Hi, we need a powered right hand for people who have lost theirs below the elbow and have only a short stump. The wearer shows it an object, a camera on the hand recognises it and picks one of three grips (full, pinch, half pinch), and a display on the forearm shows the state. They start the grip with our 2.4 GHz trigger on the other arm. Clinical hands cost more than our customers can pay. We build to order, one wearer at a time, about 20 a year, and do our own repairs.

It should hold 0.25 kg in the full grip while the arm lifts it briskly, close in under a second, and settle round odd shapes by itself. People will lean on the open hand with 50 N and knock a straight fingertip back with 10 N. Keep it under 900 g, 400 mm from fingertips to socket and 100 mm across the palm without the thumb. Two hours a charge at 12 W average, from an 11.1 V pack, since our chargers give 12.6 V, 2 A on a 5.5 x 2.1 plug. Indoor use, with the odd splash. The other hand must reach the main switch while the arm is worn. The socket has an M12 x 1.5 stud, a ring for a 28 to 34 mm groove and a 3 mm dowel on a 42 mm circle. Our software needs a Raspberry Pi 3 B+ (85 x 56 mm, holes 58 x 49), its plug-on 3.5 inch display, a 72.5 x 27 x 14 mm USB neural stick and a 59 x 22 mm USB camera.

Parts and material should stay under 600 euros a hand. We have a lathe, a small mill, a bandsaw, filament and resin printers, a laminating bench and a press for rubber. Outside we can get castings, sheet metal, moulding, powder printing, springs, plating and circuit boards.

---

**What the grip must hold**

1. A brisk lift is taken as 0.5 g on top of gravity: 0.25 kg x 9.81 x 1.5 = 3.7 N, held by friction alone. With silicone pads at an assumed friction of 0.7 on two sides, the squeeze must be 3.7 / 1.4 = 2.6 N. Leaning gives 50 N x 48 mm = 2.4 N m at the wrist seam and 50 N x 209 mm = 10.5 N m at the elbow plate. The knock gives 10 N x 97 mm = 0.97 N m at a knuckle.

**Where the motors go**

2. Six servos sit in the hand: one per finger, two for the thumb. The alternative is tendons from servos in the forearm. The cells already fill the forearm, so a servo bay there would add at least a servo's 29 mm and its pulley to an arm of 357.5 mm, nearly using up the 400 mm. Tendons also need retensioning.

3. The price aim rules out geared motors with encoders, so I use metal-gear micro servos with their own potentiometers: 23 x 12.2 x 29 mm, 0.275 N m at stall, and an estimated 0.12 N m lasting.

**Turning the drive inside a 22 mm finger**

4. Four fingers in a 100 mm palm leave 25 mm each; I take a 22.1 mm pitch. A servo lying across the finger needs 29 mm plus 5.4 mm for its pinion, so it lies along the finger and drives the knuckle through bevel gears. A worm would hold a grip without current, but a 180 degree servo cannot make its many turns. With 8 teeth driving a 16-tooth sector, 180 degrees of servo give 90 of finger.

5. The sector is keyed to the first segment and tight on the 3 mm knuckle pin, which takes the mesh's thrust. Shims leave 0.05 mm of side float.

**One servo, three joints, odd shapes**

6. A servo per joint would mean eight more. Instead a crossed link couples the middle joint to the knuckle: 90 degrees at one gives 90 at the other. It drives a rocker, and a second link runs from there to the tip.

7. A rigid chain would not settle round a shape, so a spring of about 2.5 N between rocker and middle segment lets the tip curl up to 55 degrees when the middle segment meets the object. A push on the pad must not curl it. The pad is 57 mm from the middle axis and 22 mm from the tip axis, a ratio of 2.6. The straight tip turns 2.9 times as fast as the rocker, so the push holds it on its stop.

8. Lasting knuckle torque is 0.12 x 2 x 0.92 = 0.22 N m. Half closed, the pad's effective lever is 89 + 55 = 144 mm, which gives 1.5 N a finger and 6 N for four.

**A thumb that decides the payload**

9. The thumb bends through spur gears of the same ratio and its tip follows by a link. In the full grip its effective lever is about 82 mm, so it pushes with 0.22 / 0.082 = 2.7 N. The grip holds 2 x 0.7 x 2.7 = 3.8 N, hardly more than the 3.7 N needed. A servo with 0.2 N m at stall would hold 2.7 N and drop the load in a brisk lift.

10. The thumb also swings through 96 degrees, to face the fingers or to clear the index finger. Half the lifted load, 1.8 N at 67 mm from the swing axis, asks for 0.12 N m; 8 to 14 teeth give 0.19.

**Leaning on the hand without breaking a gear**

11. The thumb carrier turns on a 5 mm pin held in the palm at both ends, so the servo's shaft sees only the tooth force of the swing. A shield keeps the table off the bend servo, and at the end of the swing a lug leads that load into the palm.

12. A straight finger lands on its base through a tail that reaches 18 mm behind the pivot: 0.97 / 0.018 = 54 N on the stop, none on the teeth.

13. The wrist is fixed; a moving one adds mass that nobody asked for. An M4 cross bolt at the back and four M3 screws through the heel share the 2.4 N m: about 55 N over the 43.5 mm between the bolt and the lowest screw. At the elbow, screw pairs 54 mm apart carry 97 N a screw.

**Computer outside, cells inside**

14. The display plugs onto the computer, so both go in a 91 x 62 mm case on the forearm. Plugged straight into the computer, the stick would reach past the elbow end, so it lies beside the case in two bands. The camera sits on the back of the hand, where a held object cannot cover it.

15. Three 2.6 Ah cells in series give 11.1 V and 28.9 Wh. They lie on a tray that slides out at the elbow. One 6 A converter feeds the servos (6 x 0.9 = 5.4 A at stall). A second feeds the computer, so that servo dips don't reset it.

16. Switch and fuse sit in the thumb-side flank under the case, within the other hand's reach. The forearm has no vents; its cable way under the case has a 3.5 mm collar, and the socket plate has a drain.

17. Servo leads end on a board in the palm. Power and serial leads run through the wrist, and the camera's lead passes a clip on the wrist block. The controller reads each servo's current and halts a finger on contact.

**Making twenty a year**

- Shells, segments, bases and case: PETG on our own printers. No injection mould pays at 20 hands. Flat seats go on the bed where possible, and pivots are sized in jigs.
- Gears, rocker and thumb carrier: powder-printed PA12, for tough teeth and running bores.
- Links and thumb strap: laser-cut 5052 aluminium with drilled holes.
- Fingertip caps: silicone, pressed in a two-part mould. A bead and a raised nail hold them on.
- Springs in stainless wire and the circuit board come from outside.
- Bought: servos, computer, display, stick, camera, cells, converters, buzzer, port plugs, screen film, pins, screws.

**Assembly and service**

1. Build each finger from the tip back, and pin it to its base with the servo in place.
2. Build the thumb on its carrier.
3. Fit the swing servo, four finger modules and board to the palm; hang the thumb on its pin.
4. Screw on the wrist block, which also traps that pin.
5. Fit the back plate with the camera, then the cross bolt.
6. Add forearm, case floor, computer, display, lid with its film, stick and port plugs.
7. Slide in the tray, connect its two plugs, and close with the socket plate.

A finger comes out by two screws and its servo's plug once the back plate is off. With the wearer's socket unscrewed, the tray comes out behind four screws and two plugs.

**Check against the brief**

- 0.25 kg: to be tested. A grip of 3.8 N against 3.7 N leaves nothing to spare, on an assumed friction and lasting torque. A hot cup could slip, so for the first seconds of a grip, while the arm lifts, the controller has the thumb's servo squeeze with twice the torque, 0.24 N m: 2 x 3.8 = 7.6 N. How long it can do so without overheating has to be tested. The pinch holds 2 x 0.7 x 1.5 = 2.1 N, for small things only.
- Under a second: to be tested. The thumb's free swing through 96 degrees takes 0.34 s; then 90 degrees of finger take 0.36 s unloaded and about 0.64 s at lasting torque. The worst sum, 0.98 s, leaves nothing for starting and stopping, so the controller starts the fingers halfway through the swing: 0.98 - 0.17 = 0.81 s. They clear the thumb. It swings about an axis along the hand, so its open tip stays 60 x cos 60 = 30 mm ahead of its knuckle. By the end of the swing the fingers have turned 42 degrees at most, and the middle joint of the ring finger, the nearest that it faces, is 27 + 40 x cos 42 = 57 mm ahead. Half a thumb and half a finger take 16 of the 27 mm between them, and 11 mm stay free.
- Odd shapes: to be tried on real objects. The sprung fingertips curl up to 55 degrees; the thumb does not adapt.
- 50 N lean and 10 N knock: to be tested. For the tail and the screws at palm and elbow only the loads are known. What the plastic bears there, at the lug that stops the thumb's swing and at the middle joint's stop lugs (10 N x 57 mm = 0.57 N m), has to be worked out before release. Between wrist and forearm, four 2.2 mm screws and the spigot share 50 N x 101 mm = 5.05 N m. If they give, the wearer falls, but even one screw alone, 60 mm from the edge on which the joint tilts, would see 84 N: 15 MPa on 2.2 x 2.6 mm of PETG, about a third of its yield. A fast blow that forces a bent finger open can still break a tooth; the blow that the teeth survive must be calculated too.
- 900 g: estimated at 773 g, to be weighed.
- 400 mm: met, 357.5 mm. The full forearm leaves no room for a longer stump.
- 100 mm palm: met, about 89 mm.
- Two hours: to be tested. New cells give 28.9 / 12 = 2.4 h, but converter losses and the shutdown at low voltage take much of that margin. If it falls short, 18650 cells of 3 Ah or more must replace these.
- Charger, socket and switch: met, by a 5.5 x 2.1 jack on an 11.1 V pack that is full at 12.6 V, an M12 x 1.5 nut, a 28 to 34 mm groove, 3.2 mm holes on a 42 mm circle, and the switch's place in the flank.
- Electronics: they fit their seats; cooling is open.
- Three grips, recognition and trigger: to be tested. The model moves the hand into three closed poses, but recognition and trigger aren't in it. Software, radio and trigger have to be tried together.
- Splash: to be tested. The case has ports and vents, so this is not a waterproof arm. Ten bare vents of 2 x 9 mm would let a splash straight onto the computer, so a hood covers them; it is open only below, and its mouth of 3 x 59.6 mm is as large as the vents together. Silicone plugs close the four free ports, and a clear film glued under the lid's frame closes the gap round the screen. Gaps stay beside the boot card and the plugs in use. The largest lie under those plugs, where the leads enter: 15 x 8 mm at each of the two USB pairs and 10 x 7 mm at the supply, together more than the vents, so a splash can still get in there. They need seals round the leads, which aren't in the model yet. The computer's cooling and the touch through the film need a test too.
- 600 euros: not costed. Hobby servos, printed shells and the lack of injection moulds serve it, but only a priced parts list can settle it.

One danger and one trade-off remain. The drive doesn't lock, so a held grip draws current and is limited to two minutes. A hot drink would fall then. The display asks after 100 s for the load to be set down, but the wearer may not be looking, so a buzzer on the palm's board sounds with it and the instructions keep hot drinks to the other hand. Whether the buzzer is heard through the back plate in a noisy kitchen has to be tested. The buyer must still be asked whether two minutes are enough; if not, the drive needs a lock. The lens looks out of the back of the hand, so the wearer must turn that toward the object first.

The tests of the buzzer and of the thumb's harder squeeze hold up the release, as do the missing sums, seals and prices and the buyer's answer; I can try the rest on the first hand.

design.py (build123d, millimetres) builds the pieces and their assembly, and ends with product, the parts list, where each made piece names the folder of its shop programs. Its other words: bodies: what moves as one, the first standing still; joins: how the copies of a body hold; joints: a tree, each at 0 in the pose drawn; stops: copies that meet at the end of a range; loops: pins that close a linkage; couples: gears, screws, belts and cables; springs: their two ends; cables: drawn only; order: each copy with the way it comes from, and how far; show: about six seconds of the product at work; stands: false if it is held, hung or bolted down; mounted: what a wall, door or bench holds; yearly: how many are made in a year; spec: the ratings, loads, sizes and flows of such a product; drives: what moves each axis; tools: tool points with their payload. Part 1 of 3:

FILE: design.py
"""Camera-guided printed hand prosthesis: right hand, wrist and forearm. The radio trigger for the other arm is left out.

x runs from the fingertips to the elbow and is 0 at the wrist seam, y toward the little finger, z out of the back of the hand.
A digit's pieces are drawn with their pivot at the origin, the tip toward -x and the nail toward +z.
"""
import functools
import math
from bisect import bisect
from collections import namedtuple
from itertools import accumulate

from build123d import *

CUT, KEEP = Mode.SUBTRACT, Mode.INTERSECT
X, Y, Z = (1, 0, 0), (0, 1, 0), (0, 0, 1)
BACK_X, BACK_Y, DOWN = (-1, 0, 0), (0, -1, 0), (0, 0, -1)
Hole = namedtuple("Hole", "at along d depth")

# Fits and fasteners
WALL = 2
PIN, KNUCKLE_PIN = 2, 3                     # steel pins at every pivot, knurled where plastic holds them
KNURL, KNURL_LENGTH = 0.07, 1.4             # the knurl stands 0.15 over the pin when free and is drawn as it sits
PIN_PRESS, PIN_RUN = PIN - 0.02, PIN + 0.1  # reamed for a press fit in plastic, drilled for a running fit
KNUCKLE_PRESS, KNUCKLE_RUN = KNUCKLE_PIN - 0.02, KNUCKLE_PIN + 0.1
SMALL_PILOT, SMALL_CLEAR = 1.75, 2.5        # thread-forming screw 2.2
LARGE_PILOT, LARGE_CLEAR = 2.3, 3.4         # thread-forming screw 2.9
GRIP = 0.02
SLOT = 1.9                                  # lengthwise slots in the backs of the segments

# High-torque micro servo in the 23 x 12.2 x 29 case; measured from the top of its gear boss, along and across its shaft
SERVO_WIDTH, SERVO_NEAR, SERVO_FAR = 12.2, 6, 17
SERVO_SHOULDER, SERVO_HEIGHT = 4.5, 29
FLANGE_TOP, FLANGE_THICK, FLANGE_EAR = 7.5, 2.5, 4.6
FLANGE_HOLES = (-8.5, 19.5)                 # the standard's 28 mm
LEAD_EXIT = 3.5 - SERVO_HEIGHT              # its lead leaves the end face beside the shaft
SPLINE_D, SPLINE_ROOT, SPLINE_TEETH, SPLINE_LENGTH = 4.8, 4.3, 20, 4
SPLINE_TIGHT, CHIP_ROOM = 0.05, 0.6         # a pinion's socket is broached to a push fit; a groove behind it takes the chips
HORN_WEB = 1.4                              # between the spline's end and the horn screw's head
HORN_TOP = SPLINE_LENGTH + HORN_WEB

# Gears: few, large stub teeth, so that a pushed digit turns its servo back well before a tooth gives
MODULE, PINION_TEETH, WHEEL_TEETH, SHIFT, BACKLASH = 1.5, 8, 16, 0.2, 0.25
PRESSURE_ANGLE, ADDENDUM, DEDENDUM, ROOT_ROUND = 25, 0.9, 1.1, 0.35             # the last three in modules
BEVEL_THICKER = 0.15                        # what the bevel pinion's teeth gain and the sector's lose, so that both are equally strong
SWING_TEETH, SWING_SHIFT, SWING_CENTRES = 14, 0.15, 17      # both gears are shifted out; the thumb swings 96 degrees for 168 of its servo
CENTRES, GEAR_ROOM = MODULE * (PINION_TEETH + WHEEL_TEETH) / 2, 0.4
PINION_R, WHEEL_R, SWING_R = (MODULE * (teeth / 2 + ADDENDUM + shift) for teeth, shift in ((PINION_TEETH, SHIFT), (WHEEL_TEETH, -SHIFT), (SWING_TEETH, SWING_SHIFT)))
RATIO, SWING_RATIO = WHEEL_TEETH / PINION_TEETH, SWING_TEETH / PINION_TEETH
BEVEL_SECTOR, SPUR_SECTOR, SWING_SECTOR = range(-5, 1), range(-1, 4), range(-2, 3)      # the wheel's teeth that are kept
BEVEL_NOSE = 13.9                           # base axis to the finger servo's boss
KEY, KEY_CLEAR = (-11, 0), 2.4              # screw that keys a sector to its segment

Finger = namedtuple("Finger", "name x y fan flex")
FINGER_PITCH, INDEX_Y, KNUCKLE_Z = 22.1, -28.8, 60
FINGERS = [Finger(name, x, INDEX_Y + k * FINGER_PITCH, fan, flex) for k, (name, x, fan, flex) in
           enumerate([("index", -74, 1, 11), ("middle", -83.5, 1.5, 3), ("ring", -67, 2, 0), ("little", -54.5, 2.5, 10)])]
FIRST, MIDDLE, TIP = 40, 35, 30             # pivot to pivot, and to the end of the cap
FLEX, CURL = 90, 55                         # ranges of the base and of the tip joint
TAIL, KNUCKLE_R, KNUCKLE_BOSS = 18, 13, (3.4, -6.8)                             # the boss round the knuckle pin's knurl: radius and face
FIRST_HALF, FIRST_INSIDE, BASE_HALF, TONGUE_FACE = 10.2, 8.6, 8.3, 3.2
SHIM = (6, 0.25)                            # one on each side of the knuckle's tongue, picked from 0.1 to 0.5 to leave 0.05 of float
FOOT_PLAY, KNUCKLE_ROOM = 0.1, FIRST_HALF + 0.5                                 # beside a module's foot in its pocket; half the palm's gap for a knuckle
FOOT_FRONT, FOOT_DEPTH, FOOT_SCREWS = 9.8, 23, [(14.6, -4.4), (14.6, 4.4)]
# The straight tip turns 2.9 times as fast as the rocker; from 2.6 on, a push on the pad holds it on its stop and only a push on the middle segment curls it.
CRANK_R, CRANK_ANGLE, LEVER_R, LEVER_ANGLE = 6.35, 45, 3.6, 62                  # link pins round their pivots
LINK_THICK, LINK_HALF, LINK_EYE, LINK_Y = 1.5, 1.8, 2.3, -1.8
ROCKER_HALF, ROCKER_R, ROCKER_EYE, SIDE_GAP = 5, 4.6, 2.6, 0.3
ROCKER_LEAD = 0.8                                                               # chamfer round the rocker's sides
SLOT_LEAD, SLOT_LEAD_END = 1, -19                                               # chamfer under the middle segment's slot, and its front end
SPRING_SEAT, SPRING_LENGTH, SPRING_FREE = (1, 3.7, 4), 14, 20.5                 # its seat on the rocker, its fitted and its free length
SPRING_D, SPRING_WIRE, SPRING_COILS = 3, 0.35, 18
MIDDLE_STOP = 3                                                                 # behind the middle axis, the shoulders that meet when the finger is straight
TONGUE_HALF, TONGUE_R, SHOULDER = 4.4, 4.6, 7                                   # the tip's clevis
CORE_R, CAP_WALL, CAP_START, CAP_NOSE, NAIL = 6.2, 1.4, 9.5, 19, (-22.6, 4.3, 4.5)
HOLLOW = (1.6, 3.8)                                                             # half axes of the hollow in the top of the tip's collar
CAP_RIBS = (11.5, 14, 16.5, 19, 21.5)
CAP_BEAD = (-12.6, -10.6, CORE_R - 0.6, CORE_R + 0.2)                           # ring inside the cap, in a groove of the core
# Sections of the segments: x, half width, top, bottom, radius above, radius below
FIRST_ROWS = [(19, 10, 12.9, -9, 6, 2.5), (-3, 10.05, 13.2, -9, 6, 2.5), (-25, 9.9, 12.2, -9, 6, 2.5), (-48, 9.4, 10.3, -9, 6, 2.5)]
MIDDLE_ROWS = [(7, 7.5, 8.5, -8, 3.2, 3), (-18, 7.5, 8.4, -7.7, 3.2, 3), (-43, 7.3, 7.9, -7, 3.2, 3)]
THUMB_ROWS = [(8, 9.25, 9, -9, 3.5, 3.5), (-15, 9.25, 9, -8.9, 3.5, 3.5), (-38, 9, 7.9, -7, 3.5, 3.5)]

# Thumb; its own y points outboard and its z to the nail
THUMB_AT, THUMB_FIRST = (-40, -39.5, 13.2), 30
THUMB_OPEN, THUMB_SHUT, SWING_IN, SWING_OUT = -60, 5, -38, 58                   # swung in, the open thumb faces the middle of the four fingers
BEND_NOSE, CARRIER_FACE = 3, 3.3                                                # the bend servo's boss; the carrier's outer face
THUMB_CRANK_R, THUMB_CRANK_ANGLE, THUMB_HALF, THUMB_INSIDE = 4.2, 95, 9.3, 7.6
THUMB_BOSS, THUMB_HEEL = (3, -5.8), 7.5                                         # the boss round its knuckle pin's knurl; the end of its back wall, which lands on the carrier
SHIELD_END, SHIELD_BACK = BEND_NOSE - SERVO_HEIGHT - 2, 11                      # the shield beside the bend servo
SWING_Y, SWING_Z, SWING_NOSE, SWING_RISE = -28.5, 36.5, -11, 11                 # swing axis, its servo's boss, and the slope of the line between them
SWING_AXIS = (THUMB_AT[1] - SWING_Y, THUMB_AT[2] - SWING_Z)
SWING_PIN, SWING_PIN_LENGTH, SWING_HEAD = 5, 40, (8, 2)
HUB_R, SWING_LUGS = 5, (-34, -5.6)                                              # the carrier's hub lies between these two faces of the palm
SWING_ROOF, SWING_STOP_END = SWING_Z + HUB_R + 0.5, -25                         # the palm over the hub; the swing's two stops run from the hub's front to here
STUDS, STUD_Z, STRAP_Y, STRAP_THICK = (20, 32), -11.3, 6.4, 3

# Palm and back plate
PALM_Z, SEAM_Z, THUMB_SIDE, LITTLE_SIDE, HEEL = 28.6, 60, -41, 47.8, 4.2
PALM_ROWS = [(-96, 37, 37), (-72, 32.8, 33.2), (-48, 28.4, 32), (-24, 28, 32), (0, 28.2, 32.4)]     # x, underside at the thumb and at the little finger
PALM_CORNERS = [(-11.5, THUMB_SIDE), (0, -33.5), (0, 33.5), (-10.8, LITTLE_SIDE)]
PLATE_ROWS = [(x, THUMB_SIDE, LITTLE_SIDE, 44, top, 4, SEAM_Z - 0.4) for x, top in ((-70, 75.6), (-46, 76.6), (-22, 76.4), (1, 74.4))]
SCALLOPS = [(-55, THUMB_SIDE - 1), (-54, -37), (-49, -28, 14), (-48, -16.3, 1.5), (-65, -16.3, 1), (-62.8, -5.5, 22), (-65, 4.6, 1), (-48, 4.6),
            (-44.5, 15, 16), (-48.5, 25.6), (-50, 27.1), (-38, 27.1), (-27.5, 30, 4), (-29.6, 44), (-29.6, LITTLE_SIDE + 1)]
PLATE_POSTS, POST_D, PAD_Z = [(-45, -16.5), (-28, 26.6)], 6.6, KNUCKLE_Z - FOOT_DEPTH
WRIST_SCREWS, WINDOW = [(2, 34), (19, 38.5), (-17, 54), (17, 54)], (11.5, 40, 57)                      # y and z; half width, sill and head
TONGUES = (-22, -14, 3)                     # from, to and depth; they lead the lug's pull from the back plate into the palm's sides
BOARD_Z, BOARD_THICK = 48.6, 1.6
BOARD_OUTLINE = [(-30.6, -33, 1), (-12.4, -33, 1), (-12.4, -20.6, 1), (-4.8, -20.6, 1), (-4.8, 32.2, 1), (-23.5, 32.2, 1), (-23.5, 8, 1), (-30.6, 8, 1),
                 (-30.6, 3.8, 1), (-40, 3.8, 1), (-40, -20.6, 1), (-30.6, -20.6, 1)]
BOARD_HOLES, BOARD_RESTS = [(-27.4, -29.8), (-8, -0.8)], [(-14, 27, 2.8), (-32.7, -20.1, 1.5), (-27, 7.9, 1.6)]       # rests: x, y and radius
PLUG_PITCH, BUZZER_AT = 5.7, (-12, 24.5)
SERVO_PLUGS = [*((-17.6, -29.4 + PLUG_PITCH * k) for k in range(2)), *((-35.4, -17.4 + PLUG_PITCH * k) for k in range(4))]    # thumb bend, thumb swing, index to little finger
POWER_PLUG, POWER_PITCH, SERIAL_PLUG, PACK_PLUG = (-18.6, -10.6), 3.96, (-16.4, -1.6), (-26.8, 4.4)
LEAD_WAY = (2, 5.2)                         # the channel for the swing servo's lead: half width and depth
CAMERA_AT, CAMERA_HEIGHT, LENS_AT, CAMERA_SCREWS = (-27.5, 4, 77), 10, (-1.5, 13), (-17, 12)
LUG_HALF, EAR, BOLT_AT = 4.75, 11, (13.5, 77.5)                                 # the wrist is fixed: this bolt at the back and four screws through the heel
SCOOP, SCOOP_R = (-47, -4, 75.9), 45                                            # the hollow in front of the camera: its lowest point and radius
PLATE_SEAM, WRIST_SEAM, SEAM_LINE = (-16, 22.3), (19.5, 10), (0.6, 0.4)         # lengthwise seams: where they start, and their width and depth

# Wrist and forearm
ARM_Z, SEAM, WRIST_END, SPIGOT_END, ARM_END = 39, 1, 48, 58, 169
SPIGOT_R = 30.4
WRIST_ROWS = [(SEAM, -29.5, 29.5, 24, 71.5, 2.8, 47), (22, -30.3, 30.3, 16, 71.5, 2.4, 43), (WRIST_END, -31.5, 31.5, 7.5, 70.6, 2, ARM_Z)]
ARM_ROWS = [(WRIST_END, -34.2, 34.2, 5, 73.2, 2, ARM_Z), (72, -33.7, 33.7, 4.6, 73.4, 2.3, ARM_Z),
            (120, -34.6, 34.6, 2.6, 74.2, 2.4, ARM_Z), (ARM_END, -36.3, 36.3, 0, 75.5, 2.4, ARM_Z)]
RADIAL_X, RADIAL_SEAT, RADIAL_ANGLES = 53, 33.2, (16, 106, 196, 286)            # from the top toward +y
JACK_AT, JACK_GRIP = (113, 28, 57), 3                                           # snap-in 5.5 x 2.1 socket under the stick
TRAY_Z, TRAY_THICK, TRAY_HALF, TRAY_START, TRAY_PLAY = 27, 2.4, 28.4, 62, 0.3
CATCH_ROOT, CATCH_X, CATCH_ARM, CATCH_BARB = 137, 154, 2.2, 0.7                 # the tray's two catches
HARNESS_AT, HAND_AT, POLE_PITCH = (146.5, -18), (148, 14.5), 3                  # its two sockets, Micro-Fit 3.0 class
HARNESS_POLES, HAND_POLES = (2, 3), (3, 1)                                      # along x and y
# The wearer's socket screws into the elbow end by the M12 x 1.5 stud of arm prostheses; a ring on it centres in a groove, and its dowel sets the hand's turn in steps of 30 degrees
PLATE_X, ELBOW_Z, ELBOW_RIM = 161, 37.75, 0.8
SOCKET_NUT, NUT_SEAT, SOCKET_GROOVE = (12, 18, 6), 165, (14, 17, 2.5)           # thread, flats and height; the groove's radii and depth
INDEX_R, INDEX_HOLES, INDEX_HOLE, DRAIN = 21, 12, (3.2, 5), (6, 1.5)
ELBOW_SCREWS, ELBOW_BOSS = [(u * 14, ELBOW_Z + v * 27) for v in (-1, 1) for u in (-1, 1)], 4.5
SWITCH_X, FUSE_X, PANEL_Y, PANEL_Z = 100, 121, -26.5, 60.5                      # in the thumb-side flank under the case, where the other hand reaches them
HOLDER_X, HOLDER, CELL_PITCH, HOLDER_SCREWS = 103, (76, 59.2, 17), 19.2, (-35.3, 35.3)
CONVERTER_X, CONVERTER, CONVERTER_HOLES = (88, 137), (46, 22), [(-20, -8), (20, 8)]
CONVERTER_TURN = (180, 0)                   # their inputs face each other
GUARD_AT, GUARD, GUARD_HOLES = (112, 20), (56, 13), [(-25, 0), (25, 0)]
STANDOFF = 5

# Display case; the computer has the Raspberry Pi's 85 x 56 outline and 58 x 49 holes
CASE_X, CASE, CASE_Z, CASE_TOP, CASE_WALL = 110, (91, 62), 72.6, 105.4, 1.8
SCREEN_X, SCREEN, FILM = 108, (74, 48), (3, 0.08)                               # the film's overlap under the frame, and its thickness
COMPUTER_X, COMPUTER, COMPUTER_Z = 109.2, (85, 56), 81
COMPUTER_HOLES = [(x, y) for x in (-39, 19) for y in (-24.5, 24.5)]
CASE_SCREWS = [(x, y) for x in (-31, 23) for y in (-9, 9)]
LID_SCREWS, LID_SCREW_Z = [(-23.2, -1), (27, -1), (-23.2, 1), (10, 1)], 3.4     # x and side; on the stick's side they stand between its bands
TAILS = 1.5                                                                     # solder tails under the computer
# Its ports, from the middle of its underside: centre along the edge, width, height, length and overhang
ETHERNET, USB_PORTS = (-17.75, 16, 13.5, 21, 2), [(1, 13.2, 15.4, 17.3, 2), (19, 13.2, 15.4, 17.3, 2)]
POWER_PORT, HDMI, AUDIO = (-31.9, 7.6, 2.8, 5.6, 1), (-10.5, 15, 6.2, 11.5, 1.5), (11, 7, 6, 15, 2.5)
CARD, COMPUTER_THICK, USB_LEVELS, PLUG_HEAD = (11, 1.3, 2.5), 1.5, (5.2, 13.4), 3.4      # boot card: width, depth under the board and overhang
CASE_WAY, WAY_R, COLLAR = (-12, 0), 5, (1.2, 3.5)                               # the one cable way into the forearm, under the computer; its collar's wall and height
DRIP_SLOT = (24, 4.4)                                                           # where the camera's lead dips into the floor before it leaves the case: from, and width
STICK, STICK_AT = (72.5, 14, 27), (113.05, 40.3, 88.5)
BAND_WIDTH, BAND_WALL, BAND_X, BAND_PEGS = 6.8, 1.7, (79, 129.5), (-8, 8)
STICK_CAP = 14.5                                                                # the seam of its cap, from its rear end
BAND_PLAY, STICK_CATCH = 0.25, (8, 0.8, 3)                                      # a catch under the stick keeps it in the bands: width, barb and ramp


# ---------------------------------------------------------------- linkage
def turned(p, angle):
    """A point (x, z) of a digit after flexing by that angle."""
    c, s = math.cos(math.radians(angle)), math.sin(math.radians(angle))
    return p[0] * c - p[1] * s, p[0] * s + p[1] * c


def moved(p, by):
    return p[0] + by[0], p[1] + by[1]


def heading(a, b):
    """Flexion of a link that runs from a to b."""
    return math.degrees(math.atan2(a[1] - b[1], a[0] - b[0]))


def follower(base_pin, length, crank, link, flex):
    """Angle of the next joint of a crossed four-bar, by bisection."""
    low, high = -20, 110
    for _ in range(50):
        angle = (low + high) / 2
        reach = math.dist(base_pin, turned(moved(turned(crank, angle), (-length, 0)), flex))
        low, high = (angle, high) if reach < link else (low, angle)
    return angle


BASE_PIN = turned((0, -CRANK_R), CRANK_ANGLE)
ROCKER_PIN = turned((0, CRANK_R), -CRANK_ANGLE)
TIP_PIN = turned((0, LEVER_R), -LEVER_ANGLE)
THUMB_PIN = turned((0, -THUMB_CRANK_R), -THUMB_CRANK_ANGLE)
DRIVE_LINK = math.dist(BASE_PIN, moved(ROCKER_PIN, (-FIRST, 0)))
TIP_LINK = math.dist(ROCKER_PIN, moved(TIP_PIN, (-MIDDLE, 0)))
THUMB_LINK = math.dist(THUMB_PIN, turned(moved(TIP_PIN, (-THUMB_FIRST, 0)), THUMB_OPEN))


def middle_angle(flex):
    return follower(BASE_PIN, FIRST, ROCKER_PIN, DRIVE_LINK, flex)


def thumb_tip_angle(flex):
    return follower(THUMB_PIN, THUMB_FIRST, TIP_PIN, THUMB_LINK, flex)


def joint(p, flex=0, y=0):
    """Place of a pivot at (x, z), flexed."""
    return Pos(p[0], y, p[1]) * Rot(0, -flex, 0)


def facing(at, z_dir, x_dir=None):
    return Location(Plane(origin=at, x_dir=x_dir, z_dir=z_dir))


def root(f):
    return Pos(f.x, f.y, KNUCKLE_Z) * Rot(0, 0, f.fan)


def first_place(f):
    return root(f) * joint((0, 0), f.flex)


def middle_place(f):
    return first_place(f) * joint((-FIRST, 0), middle_angle(f.flex))


def tip_place(f):
    return middle_place(f) * joint((-MIDDLE, 0))


def link_place(f):
    far = turned(moved(turned(ROCKER_PIN, middle_angle(f.flex)), (-FIRST, 0)), f.flex)
    return root(f) * joint(BASE_PIN, heading(BASE_PIN, far), LINK_Y)


def tip_link_place(f):
    return middle_place(f) * joint(ROCKER_PIN, heading(ROCKER_PIN, moved(TIP_PIN, (-MIDDLE, 0))))


def spring_place(f):
    return middle_place(f) * facing(SPRING_SEAT, BACK_X)


def servo_place(f):
    return root(f) * facing((BEVEL_NOSE, 0, 0), BACK_X, DOWN)


def output_place(f):
    return servo_place(f) * Rot(0, 0, -RATIO * f.flex)


def pin_at(p, y=0, length=0):
    """Place of a dowel across a digit, centred on y."""
    return facing((p[0], y - length / 2, p[1]), Y)


def key_place(y):
    return facing((KEY[0], y, KEY[1]), Y)


def radial(angle):
    """Place of a screw that joins forearm and wrist."""
    return Pos(RADIAL_X, 0, ARM_Z) * Rot(-angle, 0, 0) * Pos(0, 0, RADIAL_SEAT)


THUMB = Pos(THUMB_AT) * Rot(180, 0, 0)
THUMB_TIP = THUMB * joint((-THUMB_FIRST, 0), thumb_tip_angle(0))
THUMB_LINK_PLACE = THUMB * joint(THUMB_PIN, heading(THUMB_PIN, moved(turned(TIP_PIN, thumb_tip_angle(0)), (-THUMB_FIRST, 0))))
BEND_SERVO = THUMB * facing((CENTRES, BEND_NOSE, 0), Y, X)
SWING_SHAFT = moved(turned((SWING_CENTRES, 0), SWING_RISE), (SWING_Y, SWING_Z))
SWING_SERVO = facing((SWING_NOSE, *SWING_SHAFT), X, Y)
SWING_OUTPUT = SWING_SERVO * Rot(0, 0, SWING_RISE)
CASE_PLACE = Pos(CASE_X, 0, CASE_Z)


# ---------------------------------------------------------------- sketches and features
def outline(*corners):
    """A polygon; a third number rounds that corner."""
    points, ends = [Vector(c[0], c[1]) for c in corners], []
    for k, corner in enumerate(corners):
        here, r = points[k], corner[2] if len(corner) > 2 else 0
        a, b = (points[k - 1] - here).normalized(), (points[(k + 1) % len(points)] - here).normalized()
        half = math.radians(a.get_angle(b)) / 2
        ends.append((here + a * (r / math.tan(half)), here + (a + b).normalized() * (r / math.sin(half) - r), here + b * (r / math.tan(half))) if r else (here,))
    edges = []
    for end, following in zip(ends, ends[1:] + ends[:1]):
        if len(end) > 1:
            edges.append(Edge.make_three_point_arc(*end))
        edges.append(Edge.make_line(end[-1], following[0]))
    return Face(Wire(edges))


def hull(*discs):
    """Discs (x, y, r), given anticlockwise, and the tangents between them."""
    ways = [math.atan2(b[1] - a[1], b[0] - a[0]) - math.acos((a[2] - b[2]) / math.dist(a[:2], b[:2])) for a, b in zip(discs, discs[1:] + discs[:1])]
    rim = lambda d, t: Vector(d[0] + d[2] * math.cos(t), d[1] + d[2] * math.sin(t))
    edges = []
    for k, d in enumerate(discs):
        sweep = (ways[k] - ways[k - 1]) % math.tau
        if d[2]:
            edges.append(Edge.make_three_point_arc(rim(d, ways[k - 1]), rim(d, ways[k - 1] + sweep / 2), rim(d, ways[k])))
        edges.append(Edge.make_line(rim(d, ways[k]), rim(discs[(k + 1) % len(discs)], ways[k])))
    return Face(Wire(edges))


def disc(r, u=0, v=0):
    return Face(Wire.make_circle(r, Plane((u, v, 0))))


def rect(u0, u1, v0, v1, r=0, below=None):
    low = r if below is None else below
    return outline((u0, v0, low), (u1, v0, low), (u1, v1, r), (u0, v1, r))


def panel(size, r=0, u=0, v=0, grow=0):
    return rect(u - size[0] / 2 - grow, u + size[0] / 2 + grow, v - size[1] / 2 - grow, v + size[1] / 2 + grow, r)


def along_x(sketch, x0, x1, mode=Mode.ADD):
    """Extrudes a sketch drawn in y and z."""
    return extrude(Plane.YZ.offset(x0) * sketch, x1 - x0, X, mode=mode)


def along_y(sketch, y0, y1, mode=Mode.ADD):
    """Extrudes a sketch drawn in x and z."""
    return extrude(Plane.XZ.offset(-y0) * sketch, y1 - y0, Y, mode=mode)


def along_z(sketch, z0, z1, mode=Mode.ADD):
    return extrude(Plane.XY.offset(z0) * sketch, z1 - z0, Z, mode=mode)


def block(x0, x1, y0, y1, z0, z1, mode=Mode.ADD, at=Location()):
    return extrude(at * Pos(0, 0, z0) * rect(x0, x1, y0, y1), z1 - z0, Plane(at).z_dir, mode=mode)


def turn_z(*profile, mode=Mode.ADD, at=Location()):
    """Revolves corners (r, z) about z."""
    return revolve(at * (Plane.XZ * outline(*profile)), Axis.Z.located(at), mode=mode)


def drill(holes):
    add([Solid.make_cylinder(h.d / 2, h.depth, Plane(origin=h.at, z_dir=h.along)) for h in holes], mode=CUT)


def countersink(d, at):
    """Seat and clearance for an ISO 10642 screw whose head lies flush at that place."""
    turn_z((0, 0.5), (1.12 * d, 0.5), (1.12 * d, 0), (0.54 * d, -0.58 * d), (0.54 * d, -3), (0, -3), mode=CUT, at=at)


def cross_hole(p, d, y0, y1):
    return Hole((p[0], y0, p[1]), Y, d, y1 - y0)


def segment_skin(rows):
    return loft([Plane.YZ.offset(x) * rect(-half, half, bottom, top, above, below) for x, half, top, bottom, above, below in rows])


def section(x, y0, y1, z0, z1, n, mid):
    """The outline across x: y0 to y1 wide at height mid, z0 to z1 high; n is 2 for an ellipse and more for a fuller one."""
    y, half, edges = (y0 + y1) / 2, (y1 - y0) / 2, []
    for high in (z1 - mid, z0 - mid):
        turns = [k * math.pi / 400 for k in range(401)]
        fine = [Vector(x, y + half * math.copysign(abs(math.cos(t)) ** (2 / n), math.cos(t)), mid + high * (math.sin(t) ** (2 / n) if 0 < k < 400 else 0)) for k, t in enumerate(turns)]
        run = [0, *accumulate((b - a).length for a, b in zip(fine, fine[1:]))]
        spots = [(bisect(run, s := run[-1] * k / 12) - 1, s) for k in range(1, 12)]
        points = [fine[0], *(fine[i] + (fine[i + 1] - fine[i]) * ((s - run[i]) / (run[i + 1] - run[i])) for i, s in spots), fine[-1]]
        ways = [Vector(0, 0, math.copysign(run[-1] / 12, way * high)) for way in (1, -1)]
        edges.append(Edge.make_spline(points, ways, parameters=list(range(13)), scale=False))
    return Wire(edges)


def skin(rows, wall=0, past=0):
    """A smooth body through rows; with a wall, the room inside it, which runs past both ends."""
    reach = {0: -past, len(rows) - 1: past}
    return Solid.make_loft([section(x + reach.get(k, 0), y0 + wall, y1 - wall, z0 + wall, z1 - wall, n, mid - wall / 4) for k, (x, y0, y1, z0, z1, n, mid) in enumerate(rows)])


def spline_corners(under=0):
    """The servo's 20-tooth, 4.8 mm output spline."""
    return [turned((((SPLINE_ROOT if k % 2 else SPLINE_D) - under) / 2, 0), 180 * k / SPLINE_TEETH) for k in range(2 * SPLINE_TEETH)]


def spline_sketch(under=0):
    return outline(*spline_corners(under))


def toothed(flank, centres, whole):
    """Teeth round the origin; flank lists (radius, half angle) from the bottom of the round root to the tip. A sector closes through the origin's side."""
    at = lambda r, angle: Vector(*turned((r, 0), angle))
    (bottom_r, _), *flank = flank
    (root_r, root_half), (tip_r, tip_half) = flank[0], flank[-1]
    pitch, edges = centres[1] - centres[0], []
    for c in centres:
        edges += [Edge.make_spline([at(r, c - half) for r, half in flank]),
                  Edge.make_three_point_arc(at(tip_r, c - tip_half), at(tip_r, c), at(tip_r, c + tip_half)),
                  Edge.make_spline([at(r, c + half) for r, half in flank[::-1]])]
        if whole or c != centres[-1]:
            edges.append(Edge.make_three_point_arc(at(root_r, c + root_half), at(bottom_r, c + pitch / 2), at(root_r, c + pitch - root_half)))
    if not whole:
        edges += [Edge.make_line(at(root_r, centres[-1] + root_half), (0, 0)), Edge.make_line((0, 0), at(root_r, centres[0] - root_half))]
    return Face(Wire(edges))


def half_tooth(teeth, shift):
    """Half a tooth's angle on the pitch circle, in radians."""
    return (math.pi / 2 + 2 * shift * math.tan(math.radians(PRESSURE_ANGLE)) - BACKLASH / 2 / MODULE) / teeth


def flank_heights(shift):
    """Heights over the pitch line: the bottom of the root, and six points from where its round ends to the tip."""
    low, high = ROOT_ROUND - DEDENDUM, ADDENDUM
    return [MODULE * (shift + h) for h in (-DEDENDUM, *(low + (high - low) * k / 5 for k in range(6)))]


def spur_flank(teeth, shift):
    pitch_r = MODULE * teeth / 2
    base_r = pitch_r * math.cos(math.radians(PRESSURE_ANGLE))
    roll = lambda r: math.tan(a := math.acos(min(base_r / r, 1))) - a
    return [(r, math.degrees(half_tooth(teeth, shift) + roll(pitch_r) - roll(r))) for r in (pitch_r + h for h in flank_heights(shift))]


def bevel_flank(teeth, mate, shift, height):
    """A spherical involute, as it passes through the plane that lies so far from the apex."""
    cone, distance = math.atan2(teeth, mate), MODULE * math.hypot(teeth, mate) / 2
    base, half = math.asin(math.sin(cone) * math.cos(math.radians(PRESSURE_ANGLE))), half_tooth(teeth, shift) + math.copysign(BEVEL_THICKER, shift) / MODULE / teeth
    roll = lambda g: math.acos(math.cos(g) / math.cos(base)) / math.sin(base) - math.acos(math.tan(base) / math.tan(g)) if g > base else 0
    return [(height * math.tan(g), math.degrees(half + roll(cone) - roll(g))) for g in (cone + math.atan(h / distance) for h in flank_heights(shift))]


PINION_CENTRES = [360 * k / PINION_TEETH for k in range(PINION_TEETH)]
wheel_centres = lambda kept, teeth=WHEEL_TEETH: [360 * (k + 0.5) / teeth for k in kept]


def spline_socket():
    """Socket, chip groove, web and clearance for the horn screw, measured from the servo's boss."""
    along_z(spline_sketch(SPLINE_TIGHT), 0, SPLINE_LENGTH, CUT)
    along_z(disc(SPLINE_D / 2 + 0.1), SPLINE_LENGTH - CHIP_ROOM, SPLINE_LENGTH, CUT)
    along_z(disc(1.15), 0, HORN_TOP, CUT)


def tip_clevis(length):
    """Room for the tip's tongue at the end of a segment; the floor's edge is its stop when curled."""
    stop = [moved(turned(p, CURL), (-length, 0)) for p in ((2, -TONGUE_R), (-9, -TONGUE_R))]
    block(-length - 9, -length + 16, -TONGUE_HALF - 0.3, TONGUE_HALF + 0.3, -5.4, 6.3, CUT)
    along_y(outline(*stop, (-length - 9, -9), (-length - 9, 0)), -TONGUE_HALF - 0.3, TONGUE_HALF + 0.3, CUT)


def segment_nose(length):
    """Side view of a segment's front end: a shoulder above, round cheeks below."""
    return [(-length - SHOULDER, 10), (-length - SHOULDER, 1.5), (-length - 6.7, 1.2), (-length - 6.7, -6.8, 6.6), (-length + 4, -6.8), (-length + 14, -10)]


# ---------------------------------------------------------------- finger
FLANGE_X = BEVEL_NOSE + FLANGE_TOP
BASE_HOLES = [cross_hole((0, 0), KNUCKLE_RUN, -BASE_HALF, TONGUE_FACE), cross_hole(BASE_PIN, PIN_PRESS, -BASE_HALF, TONGUE_FACE)]


def make_finger_base():
    """Knuckle tongue, servo cradle and foot"""
    nose_z, half = -9, SERVO_WIDTH / 2 + 0.3
    with BuildPart() as p:
        along_y(hull((0, 0, 6.5), (FOOT_FRONT, -15, 0), (14, -15, 0), (14, 11.1, 0)), -BASE_HALF, BASE_HALF)
        along_y(outline((FOOT_FRONT, -FOOT_DEPTH, 0.8), (FLANGE_X, -FOOT_DEPTH), (FLANGE_X, 11.1), (13, 11.1), (FOOT_FRONT, 0)), -BASE_HALF, BASE_HALF)
        along_x(rect(-BASE_HALF, BASE_HALF, -FOOT_DEPTH, 11.1, 4.2, 0.5), -7, FLANGE_X, KEEP)
        # room for the sector, the cheek's boss, the pinion and the link
        along_y(disc(13), TONGUE_FACE, 9, CUT)
        along_y(hull((0, 0, KNUCKLE_BOSS[0] + SIDE_GAP), (-8, 0, KNUCKLE_BOSS[0] + SIDE_GAP)), -9, KNUCKLE_BOSS[1] + SIDE_GAP, CUT)
        along_y(outline((6.4, -2.5), (7.3, -3.2), (7.3, -5.4), (11, -7.9), (13.7, -7.9), (13.7, 7.9), (11, 7.9), (7.3, 5.4), (7.3, 3.2), (6.4, 2.5)), -9, 9, CUT)
        block(-8, 7.4, LINK_Y - LINK_THICK / 2 - 0.3, LINK_Y + LINK_THICK / 2 + 0.3, -20, 12, CUT)
        # the servo slides in from the open side
        shoulder = BEVEL_NOSE + SERVO_SHOULDER - 0.3
        along_y(outline((13, nose_z), (shoulder, nose_z), (shoulder, -SERVO_FAR - 0.3), (23, -SERVO_FAR - 0.3), (23, SERVO_NEAR + 0.3), (13, SERVO_NEAR + 0.3)), -half, 9, CUT)
        drill([*BASE_HOLES, *(Hole((FLANGE_X, 0, -u), BACK_X, SMALL_PILOT, 6.3) for u in FLANGE_HOLES),
               *(Hole((x, y, -FOOT_DEPTH), Z, LARGE_PILOT, 8.5) for x, y in FOOT_SCREWS)])
    return p.part


def make_bevel_pinion():
    """8 teeth, module 1.5, drawn from the servo's boss"""
    with BuildPart() as p:
        loft([Pos(0, 0, BEVEL_NOSE - h) * toothed(bevel_flank(PINION_TEETH, WHEEL_TEETH, SHIFT, h), PINION_CENTRES, True) for h in (13.4, 7.8)], ruled=True)
        turn_z((0, 0.5), (4.6, 0.5), (4.6, 1.2), (8, 2.9), (8, 7), (0, 7), mode=KEEP)
        spline_socket()
        along_z(disc(2.2), HORN_TOP, 7, CUT)
    return p.part


def sector_holes(face, pivot):
    """Pivot and seat of the key screw's insert, from the face that lies on the segment."""
    return [Hole((x, face, z), BACK_Y, d, face - TONGUE_FACE) for (x, z), d in (((0, 0), pivot), (KEY, 3))]


def key_hole(inside, outside):
    return Hole((KEY[0], outside, KEY[1]), BACK_Y, KEY_CLEAR, outside - inside)


def make_bevel_sector():
    """Six of 16 teeth, with an arm for the key screw; it is tight on the knuckle pin, which takes the thrust and tilt of the mesh"""
    with BuildPart() as p:
        loft([Plane.XZ.offset(-h) * toothed(bevel_flank(WHEEL_TEETH, PINION_TEETH, -SHIFT, h), wheel_centres(BEVEL_SECTOR), False) for h in (TONGUE_FACE + SIDE_GAP, FIRST_INSIDE)], ruled=True)
        turn_z((0, 5.5), (7.25, 5.5), (8.45, 3.1), (13.45, 3.1), (11.05, 7.9), (11.05, FIRST_INSIDE), (0, FIRST_INSIDE), mode=KEEP, at=Rot(-90, 0, 0))
        along_y(hull((0, 0, 6), (*KEY, 3.6)), 5.5, FIRST_INSIDE)
        along_y(disc(3.5), TONGUE_FACE + SIDE_GAP, 6)
        drill(sector_holes(FIRST_INSIDE, KNUCKLE_PRESS))
    return p.part


FIRST_HOLES = [cross_hole((0, 0), KNUCKLE_PRESS, -FIRST_HALF, FIRST_HALF), cross_hole((-FIRST, 0), PIN_PRESS, -10, 10), key_hole(FIRST_INSIDE, FIRST_HALF)]


def make_first_segment():
    """The blue shell: its tail covers the gears, and lands on the base as the stop of the open finger; two lugs under its roof stop the middle segment."""
    edge, step, stop = -FIRST + 1.5, -16, -FIRST + MIDDLE_STOP
    with BuildPart() as p:
        segment_skin(FIRST_ROWS)
        along_y(outline((TAIL, 14), (edge, 14), (edge, 6.8), (-FIRST - 7, 6.8, 6.7), (-FIRST - 7, -6.8, 6.7), (-FIRST + 1, -6.8), (-FIRST + 9, -10), (7, -10), (TAIL, 6, 3)), -11, 11, KEEP)
        for y0, y1 in ((-FIRST_HALF, 0.5 - FIRST_INSIDE), (FIRST_INSIDE - 0.5, FIRST_HALF)):      # knuckle cheeks
            along_y(hull((0, -3, KNUCKLE_R - 3), (-17, -3, 6.3)), y0, y1)
        along_z(rect(-FIRST - 12, TAIL, -10.6, 10.6, 3.5), -14, 14, KEEP)
        along_x(rect(-FIRST_INSIDE, FIRST_INSIDE, -15, 11.3, 4.4, 0), step, TAIL + 1, CUT)
        loft([Plane.YZ.offset(x) * rect(-7.8, 7.8, -7.4, top, 3, 1) for x, top in ((step + 1, 10.6), (-FIRST - 8, 8.8))], mode=CUT)
        block(-FIRST - 8, -FIRST + 8.6, -7.8, 7.8, -11, 0, CUT)
        block(-25, step + 1, -FIRST_INSIDE + 0.5, FIRST_INSIDE - 0.5, -11, -9.02, CUT)
        along_z(rect(-FIRST - 2, -10, -SLOT / 2, SLOT / 2, 0.9), 8, 14, CUT)
        along_y(disc(KNUCKLE_BOSS[0]), -FIRST_INSIDE, KNUCKLE_BOSS[1])
        for side in (-1, 1):
            along_y(outline((stop, 6.2), (stop + 3, 6.2), (stop + 7, 9.6), (stop, 9.6)), *sorted((side * (ROCKER_HALF + SIDE_GAP), side * 7.9)))
        countersink(2, key_place(FIRST_HALF))
        drill([*FIRST_HOLES, cross_hole(turned(BASE_PIN, -5.5), 3.6, -11, -8)])            # way in for the link pin
    return p.part


MIDDLE_HOLES = [cross_hole((0, 0), PIN_RUN, -7.6, 7.6), cross_hole((-MIDDLE, 0), PIN_PRESS, -7.5, 7.5)]


def make_middle_segment():
    """The white shell, with the spring's bore; the tip link rises into its slot as the tip curls, led in by the chamfers under it."""
    half, narrow, mouth = ROCKER_HALF + SIDE_GAP, TONGUE_HALF + SIDE_GAP, -ROCKER_R - 0.6
    floor, roof, edge = SPRING_SEAT[0] - SPRING_LENGTH, 6.8, SLOT / 2
    with BuildPart() as room:
        block(-27, mouth, -narrow, narrow, -6, roof)
        along_x(outline((-edge - SLOT_LEAD, roof), (edge + SLOT_LEAD, roof), (edge, roof + SLOT_LEAD), (-edge, roof + SLOT_LEAD)), SLOT_LEAD_END, 0)
        block(floor - 2, mouth, LINK_THICK / 2 + SIDE_GAP, narrow, 1, roof + SLOT_LEAD, CUT)
        block(mouth, 8, -half, half, -11, roof)
        block(-1.4, 8, -half, half, 0, 10)
    with BuildPart() as p:
        segment_skin(MIDDLE_ROWS)
        along_y(outline(*segment_nose(MIDDLE), (-7, -10), (-3.5, -6.5), (6.5, -6.5, 6.4), (6.5, 3.2, 6), (MIDDLE_STOP, 5.7), (MIDDLE_STOP, 10)), -8, 8, KEEP)
        add(room.part, mode=CUT)
        tip_clevis(MIDDLE)
        along_z(rect(-30, 0, -SLOT / 2, SLOT / 2, 0.9), 5, 10, CUT)
        drill([*MIDDLE_HOLES, Hole((floor, *SPRING_SEAT[1:]), X, SPRING_D + 0.5, mouth - floor),
               cross_hole(moved(TIP_PIN, (-MIDDLE, 0)), 2.3, -8, -4)])                     # way in for the lever pin
    return p.part


def nose_profile(r, start):
    """Half section of the tip: a cylinder with an elliptical end."""
    length = TIP - CAP_NOSE - (CORE_R + CAP_WALL - r)
    arc = [Vector(-CAP_NOSE - length * math.sin(t), r * math.cos(t)) for t in (k * math.pi / 12 for k in range(7))]
    return Face(Wire([Edge.make_spline(arc, [Vector(-1, 0), Vector(0, -1)]), Edge.make_line(arc[-1], (-start, 0)),
                      Edge.make_line((-start, 0), (-start, r)), Edge.make_line((-start, r), arc[0])]))


def nail_sketch():
    return Face(Wire.make_ellipse(NAIL[1], NAIL[2], Plane((NAIL[0], 0, 0))))


TIP_HOLES = [cross_hole((0, 0), PIN_RUN, -TONGUE_HALF, TONGUE_HALF), cross_hole(TIP_PIN, PIN_PRESS, -TONGUE_HALF, TONGUE_HALF)]


def make_fingertip():
    """Tip core of fingers and thumb; a groove keeps the cap on, and the raised nail keeps it from turning."""
    with BuildPart() as p:
        revolve(nose_profile(CORE_R + 0.6, CAP_START), Axis.X)
        along_z(nail_sketch(), 0, 9, KEEP)
        revolve(nose_profile(CORE_R, CAP_START - 1), Axis.X)
        revolve(rect(*CAP_BEAD), Axis.X, mode=CUT)
        along_x(rect(-6.7, 6.7, -6.5, 7.3, 4.4, 5), -CAP_START, -SHOULDER)
        along_y(hull((0, 0, TONGUE_R), (*TIP_PIN, 2.4), (-SHOULDER - 1, 5.4, 0), (-SHOULDER - 1, -TONGUE_R, 0)), -TONGUE_HALF, TONGUE_HALF)
        block(-2.6, 7, -LINK_THICK / 2 - 0.3, LINK_THICK / 2 + 0.3, -7, 8, CUT)
        along_z(Face(Wire.make_ellipse(*HOLLOW, Plane((-SHOULDER, 0, 0)))), 5.7, 8, CUT)
        drill(TIP_HOLES)
    return p.part


@functools.cache
def cap_outside():
    """The cap's outer shape, with the grip ribs round its pad."""
    r = CORE_R + CAP_WALL
    with BuildPart() as p:
        revolve(nose_profile(r, CAP_START), Axis.X)
        for x in CAP_RIBS:
            crest = r * math.sqrt(1 - (max(x - CAP_NOSE, 0) / (TIP - CAP_NOSE)) ** 2)
            revolve(Rot(160, 0, 0) * disc(0.8, -x, crest - 0.35), Axis.X, 220)
    return p.part


def make_fingertip_cap():
    """Silicone cap, open over the nail."""
    with BuildPart() as p:
        add(cap_outside())
        revolve(nose_profile(CORE_R, CAP_START - 1), Axis.X, mode=CUT)
        revolve(rect(*CAP_BEAD), Axis.X)
        along_z(nail_sketch(), 0, 9, CUT)
    return p.part


def link_holes(length):
    return [cross_hole((x, 0), PIN_RUN, -LINK_THICK / 2, LINK_THICK / 2) for x in (0, -length)]


def link_sketch(length):
    return (rect(-length, 0, -LINK_HALF, LINK_HALF) + disc(LINK_EYE) + disc(LINK_EYE, -length)).face()


def link(length):
    """An aluminium link with an eye at each end"""
    with BuildPart() as p:
        along_y(link_sketch(length), -LINK_THICK / 2, LINK_THICK / 2)
        drill(link_holes(length))
    return p.part


def make_drive_link():
    return link(DRIVE_LINK)


def make_tip_link():
    return link(TIP_LINK)


def make_thumb_link():
    return link(THUMB_LINK)


ROCKER_HOLES = [cross_hole((0, 0), PIN_RUN, -ROCKER_HALF, ROCKER_HALF), cross_hole(ROCKER_PIN, PIN_PRESS, -ROCKER_HALF, ROCKER_HALF)]


def make_rocker():
    """A fork that runs on the middle pin and holds both links; its chamfers lead it back between the first segment's lugs as the finger opens, and a spigot centres the spring on its seat"""
    x, y, z = SPRING_SEAT
    with BuildPart() as p:
        along_y(hull((*ROCKER_PIN, ROCKER_EYE), (0, 0, ROCKER_R)), -ROCKER_HALF, ROCKER_HALF)
        chamfer(p.edges().filter_by(Plane.XZ), ROCKER_LEAD)
        along_y(outline((-1.8, -6), (9, -6), (9, 9), (-6, 9), (-6, 1.6), (-1.8, 1.6)), LINK_Y - LINK_THICK / 2 - 0.25, LINK_THICK / 2 + 0.25, CUT)
        block(-6, x, y - SPRING_D / 2 - 0.2, 6, z - SPRING_D / 2 - 0.2, 9, CUT)
        turn_z((0, 0), (SPRING_D / 2 - SPRING_WIRE - 0.1, 0), (0.7, 1.5), (0, 1.5), at=facing(SPRING_SEAT, BACK_X))
        drill(ROCKER_HOLES)
    return p.part


def make_tip_spring():
    """Presses the rocker back with 2.5 to 3.3 N, 10 to 13 N mm, and so holds the tip straight; curling the tip takes under a quarter of the drive's lasting torque"""
    with BuildPart() as p:
        along_z(disc(SPRING_D / 2) - disc(SPRING_D / 2 - SPRING_WIRE), 0, SPRING_LENGTH)
    return p.part


# ---------------------------------------------------------------- thumb
THUMB_HOLES = [*(cross_hole((x, 0), d, -THUMB_HALF, THUMB_HALF) for x, d in ((0, KNUCKLE_PRESS), (-THUMB_FIRST, PIN_PRESS))), key_hole(THUMB_INSIDE, THUMB_HALF)]


def make_thumb_segment():
    with BuildPart() as p:
        segment_skin(THUMB_ROWS)
        along_y(outline(*segment_nose(THUMB_FIRST), (-8, -10), (-4.5, -6.7), (6.7, -6.7, 6.6), (6.7, 6.7, 6.6), (-4.5, 6.7), (-8, 10)), -10, 10, KEEP)
        along_x(rect(-THUMB_INSIDE, THUMB_INSIDE, -7.1, 7.1, 1.9), -15.5, 9, CUT)
        block(-THUMB_HEEL, 9, -THUMB_INSIDE, THUMB_INSIDE, -11, 11, CUT)
        along_y(disc(THUMB_BOSS[0]), -THUMB_INSIDE, THUMB_BOSS[1])
        tip_clevis(THUMB_FIRST)
        along_z(rect(-19, 0, 3.6, 3.6 + SLOT, 0.9), -11, -5, CUT)
        countersink(2, key_place(THUMB_HALF))
        drill([*THUMB_HOLES, cross_hole(THUMB_PIN, 2.3, -10, -7)])                         # way in for the link pin
    return p.part


SPUR_FACE = CARRIER_FACE + 0.3
THUMB_SECTOR_HOLES = sector_holes(THUMB_INSIDE, KNUCKLE_PRESS)


def make_thumb_sector():
    """Five of 16 teeth; it is tight on the knuckle pin and so stiffens the cheek beside it"""
    with BuildPart() as p:
        along_y(toothed(spur_flank(WHEEL_TEETH, -SHIFT), wheel_centres(SPUR_SECTOR), False), SPUR_FACE, THUMB_INSIDE)
        along_y(hull((0, 0, 5), (*KEY, 3.6)), SPUR_FACE, THUMB_INSIDE)
        drill(THUMB_SECTOR_HOLES)
    return p.part


def make_thumb_pinion():
    """8 teeth, for bend and swing alike, drawn from the servo's boss"""
    with BuildPart() as p:
        along_z(toothed(spur_flank(PINION_TEETH, SHIFT), PINION_CENTRES, True), 0.5, HORN_TOP)
        spline_socket()
    return p.part


HUB_X = (SWING_LUGS[0] + SIDE_GAP - THUMB_AT[0], SWING_LUGS[1] - SIDE_GAP - THUMB_AT[0])
CARRIER_HOLES = [*(cross_hole(at, d, THUMB_BOSS[1] + SIDE_GAP, CARRIER_FACE) for at, d in (((0, 0), KNUCKLE_RUN), (THUMB_PIN, PIN_PRESS))),
                 Hole((HUB_X[1], *SWING_AXIS), BACK_X, SWING_PIN + 0.1, HUB_X[1] - HUB_X[0])]


def swing_stop(swing, *corners):
    """A lug on the carrier; its corners are given by y and z of the palm, as they lie at that end of the swing."""
    return outline(*(moved(turned((SWING_Y - y, SWING_Z - z), swing), SWING_AXIS) for y, z in corners))

def make_thumb_carrier():
    """Swings on a long hub, driven by five of 14 teeth; carries the bend servo and the thumb's pivot. Its rear end stands 4 mm out behind the heel's corner"""
    seat, half, end = BEND_NOSE - FLANGE_TOP, SERVO_WIDTH / 2 + 0.3, 40.2
    teeth = toothed(spur_flank(SWING_TEETH, SWING_SHIFT), wheel_centres(SWING_SECTOR, SWING_TEETH), False)
    with BuildPart() as p:
        along_y(hull((-0.8, 0, 6.5), (14, -7, 2), (end - 2, -7, 2), (end - 2, 7, 2), (14, 7, 2)), -7.3, CARRIER_FACE)
        along_x(rect(-12, -7, -9, 9, 1.5), 13, end - 2)
        along_x(outline((seat, -8), (seat, -14.6, 1), (CARRIER_FACE, -14.6), (CARRIER_FACE, -8)), 16.3, 35.5)
        along_x(hull((*SWING_AXIS, HUB_R), (0, -8, 0), (0, -6, 0), (-10, -6, 0)), *HUB_X)
        along_x(Pos(*SWING_AXIS) * Rot(0, 0, 180 + SWING_RISE) * teeth, SWING_NOSE + 0.6 - THUMB_AT[0], HUB_X[1])
        # stops of the swing, under the palm's side wall and on its underside, and of the open thumb
        for stop in (swing_stop(SWING_OUT, (THUMB_SIDE + 3.5, SWING_ROOF), (THUMB_SIDE - 0.5, SWING_ROOF), (THUMB_SIDE - 3, SWING_Z), (SWING_Y - 5, SWING_Z)),
                     swing_stop(SWING_IN, (-22.5, PALM_Z), (-17.5, PALM_Z), (-19, PALM_Z - 4), (-24, PALM_Z - 4))):
            along_x(stop, HUB_X[0], SWING_STOP_END - THUMB_AT[0])
        along_y(outline((0, 5), (12.5, 5), (12.5, 8.6), *(turned((-THUMB_HEEL, z), THUMB_OPEN) for z in (9.3, 6.4))), -7.3, CARRIER_FACE)
        # the shield: a hand that is leant on stands on it, and the swing's stop leads that into the palm
        along_x(outline((CARRIER_FACE, half), (SHIELD_END + 14, half), (SHIELD_END, half + 0.6, 0.8), (SHIELD_END, SHIELD_BACK - 0.5, 2.5), (seat, SHIELD_BACK, 8), (CARRIER_FACE, 9)), CENTRES - SERVO_NEAR - 1, end - 2)
        along_y(hull((0, 0, THUMB_BOSS[0] + SIDE_GAP), (-9, 0, THUMB_BOSS[0] + SIDE_GAP)), -8, THUMB_BOSS[1] + SIDE_GAP, CUT)
        # servo pocket
        block(CENTRES - SERVO_NEAR - FLANGE_EAR - 0.3, end + 1, -19, seat, -half, half, CUT)
        block(CENTRES - SERVO_NEAR - 0.3, CENTRES + SERVO_FAR + 0.3, -19, BEND_NOSE - SERVO_SHOULDER + 0.3, -half, half, CUT)
        along_y(hull((CENTRES, 0, 6.2), (CENTRES + 5.8, 0, 3.2)), -5, 4, CUT)
        along_y(outline((-8, -9), (0.5, -9), (0.5, 9), (-8, 9)), -LINK_THICK / 2 - 0.3, LINK_THICK / 2 + 0.3, CUT)
        drill([*CARRIER_HOLES, *(Hole((CENTRES + u, seat, 0), Y, SMALL_PILOT, 6.3) for u in FLANGE_HOLES),
               *(Hole((x, CARRIER_FACE, STUD_Z), BACK_Y, 4, 5.5) for x in STUDS)])
    return p.part


DOME_ROWS = [(0, 1, 10.5), (1.1, 0.97, 10.6), (2.3, 0.86, 11.2), (3.5, 0.64, 12.2), (4.4, 0.3, 13.4)]      # rise, size and centre of each section


def make_thumb_gear_cover():
    """The white dome beside the thumb's root."""
    face = 9.6
    with BuildPart() as p:
        loft([Plane.XZ.offset(-face - rise) * Face(Wire.make_ellipse(13.5 * size, 10.4 * size, Plane((x, 1.6, 0)))) for rise, size, x in DOME_ROWS])
        along_y(outline((10.5, -14.5, 1.5), (16, -14.5), (16, -5), (10.5, -5)), CARRIER_FACE, face + 1.2)
        along_y(outline((13, -14.5), (35.5, -14.5, 2), (35.5, -7.8, 2), (13, -7.8)), CARRIER_FACE, STRAP_Y)
        along_y(disc(WHEEL_R + GEAR_ROOM) + disc(PINION_R + GEAR_ROOM, CENTRES), 0, face, CUT)
        along_y(disc(2.6, CENTRES), face, face + 0.8, CUT)                                 # over the horn screw
        drill([cross_hole((x, STUD_Z), 3.4, 0, STRAP_Y) for x in STUDS])
    return p.part


STRAP_HOLES = [cross_hole((x, STUD_Z), 3.4, STRAP_Y, STRAP_Y + STRAP_THICK) for x in STUDS]


def strap_sketch():
    return hull((STUDS[0], STUD_Z, 3.3), (STUDS[1], STUD_Z, 3.3))


def make_thumb_strap():
    """The turquoise plate under the domed nuts."""
    with BuildPart() as p:
        along_y(strap_sketch(), STRAP_Y, STRAP_Y + STRAP_THICK)
        drill(STRAP_HOLES)
    return p.part


# ---------------------------------------------------------------- palm
def palm_skin(wall=0):
    rim = lambda a, b: outline((THUMB_SIDE + wall, a + wall, 5 - wall), (-6, a + wall, 60), (LITTLE_SIDE - wall, b - 0.5 + wall, 8 - wall),
                               (LITTLE_SIDE - wall, SEAM_Z + wall), (THUMB_SIDE + wall, SEAM_Z + wall))
    return Solid.make_loft([(Plane.YZ.offset(x) * rim(a, max(b, a + 1.5))).outer_wire() for x, a, b in PALM_ROWS])


def palm_plan(inset=0, heel=0):
    """Plan of palm and back plate, with the heel's two cut corners."""
    (xa, ya), (_, yb), (_, yc), (xd, yd) = PALM_CORNERS
    slant = lambda x0, y0, y1, x: y0 + (y1 - y0) * (x - x0) / -x0
    low, high = inset * math.hypot(1, (yb - ya) / xa), -inset * math.hypot(1, (yc - yd) / xd)
    return outline((-100, slant(xa, ya, yb, -100) + low), (-heel, slant(xa, ya, yb, -heel) + low, 3), (-heel, slant(xd, yd, yc, -heel) + high, 5), (-100, slant(xd, yd, yc, -100) + high))


PALM_HOLES = [Hole((0, SWING_Y, SWING_Z), BACK_X, SWING_PIN + 0.03, SWING_PIN_LENGTH + 2.5)]
FOOT_SEAT = PAD_Z - 2.2                     # under the heads of the module and plate screws
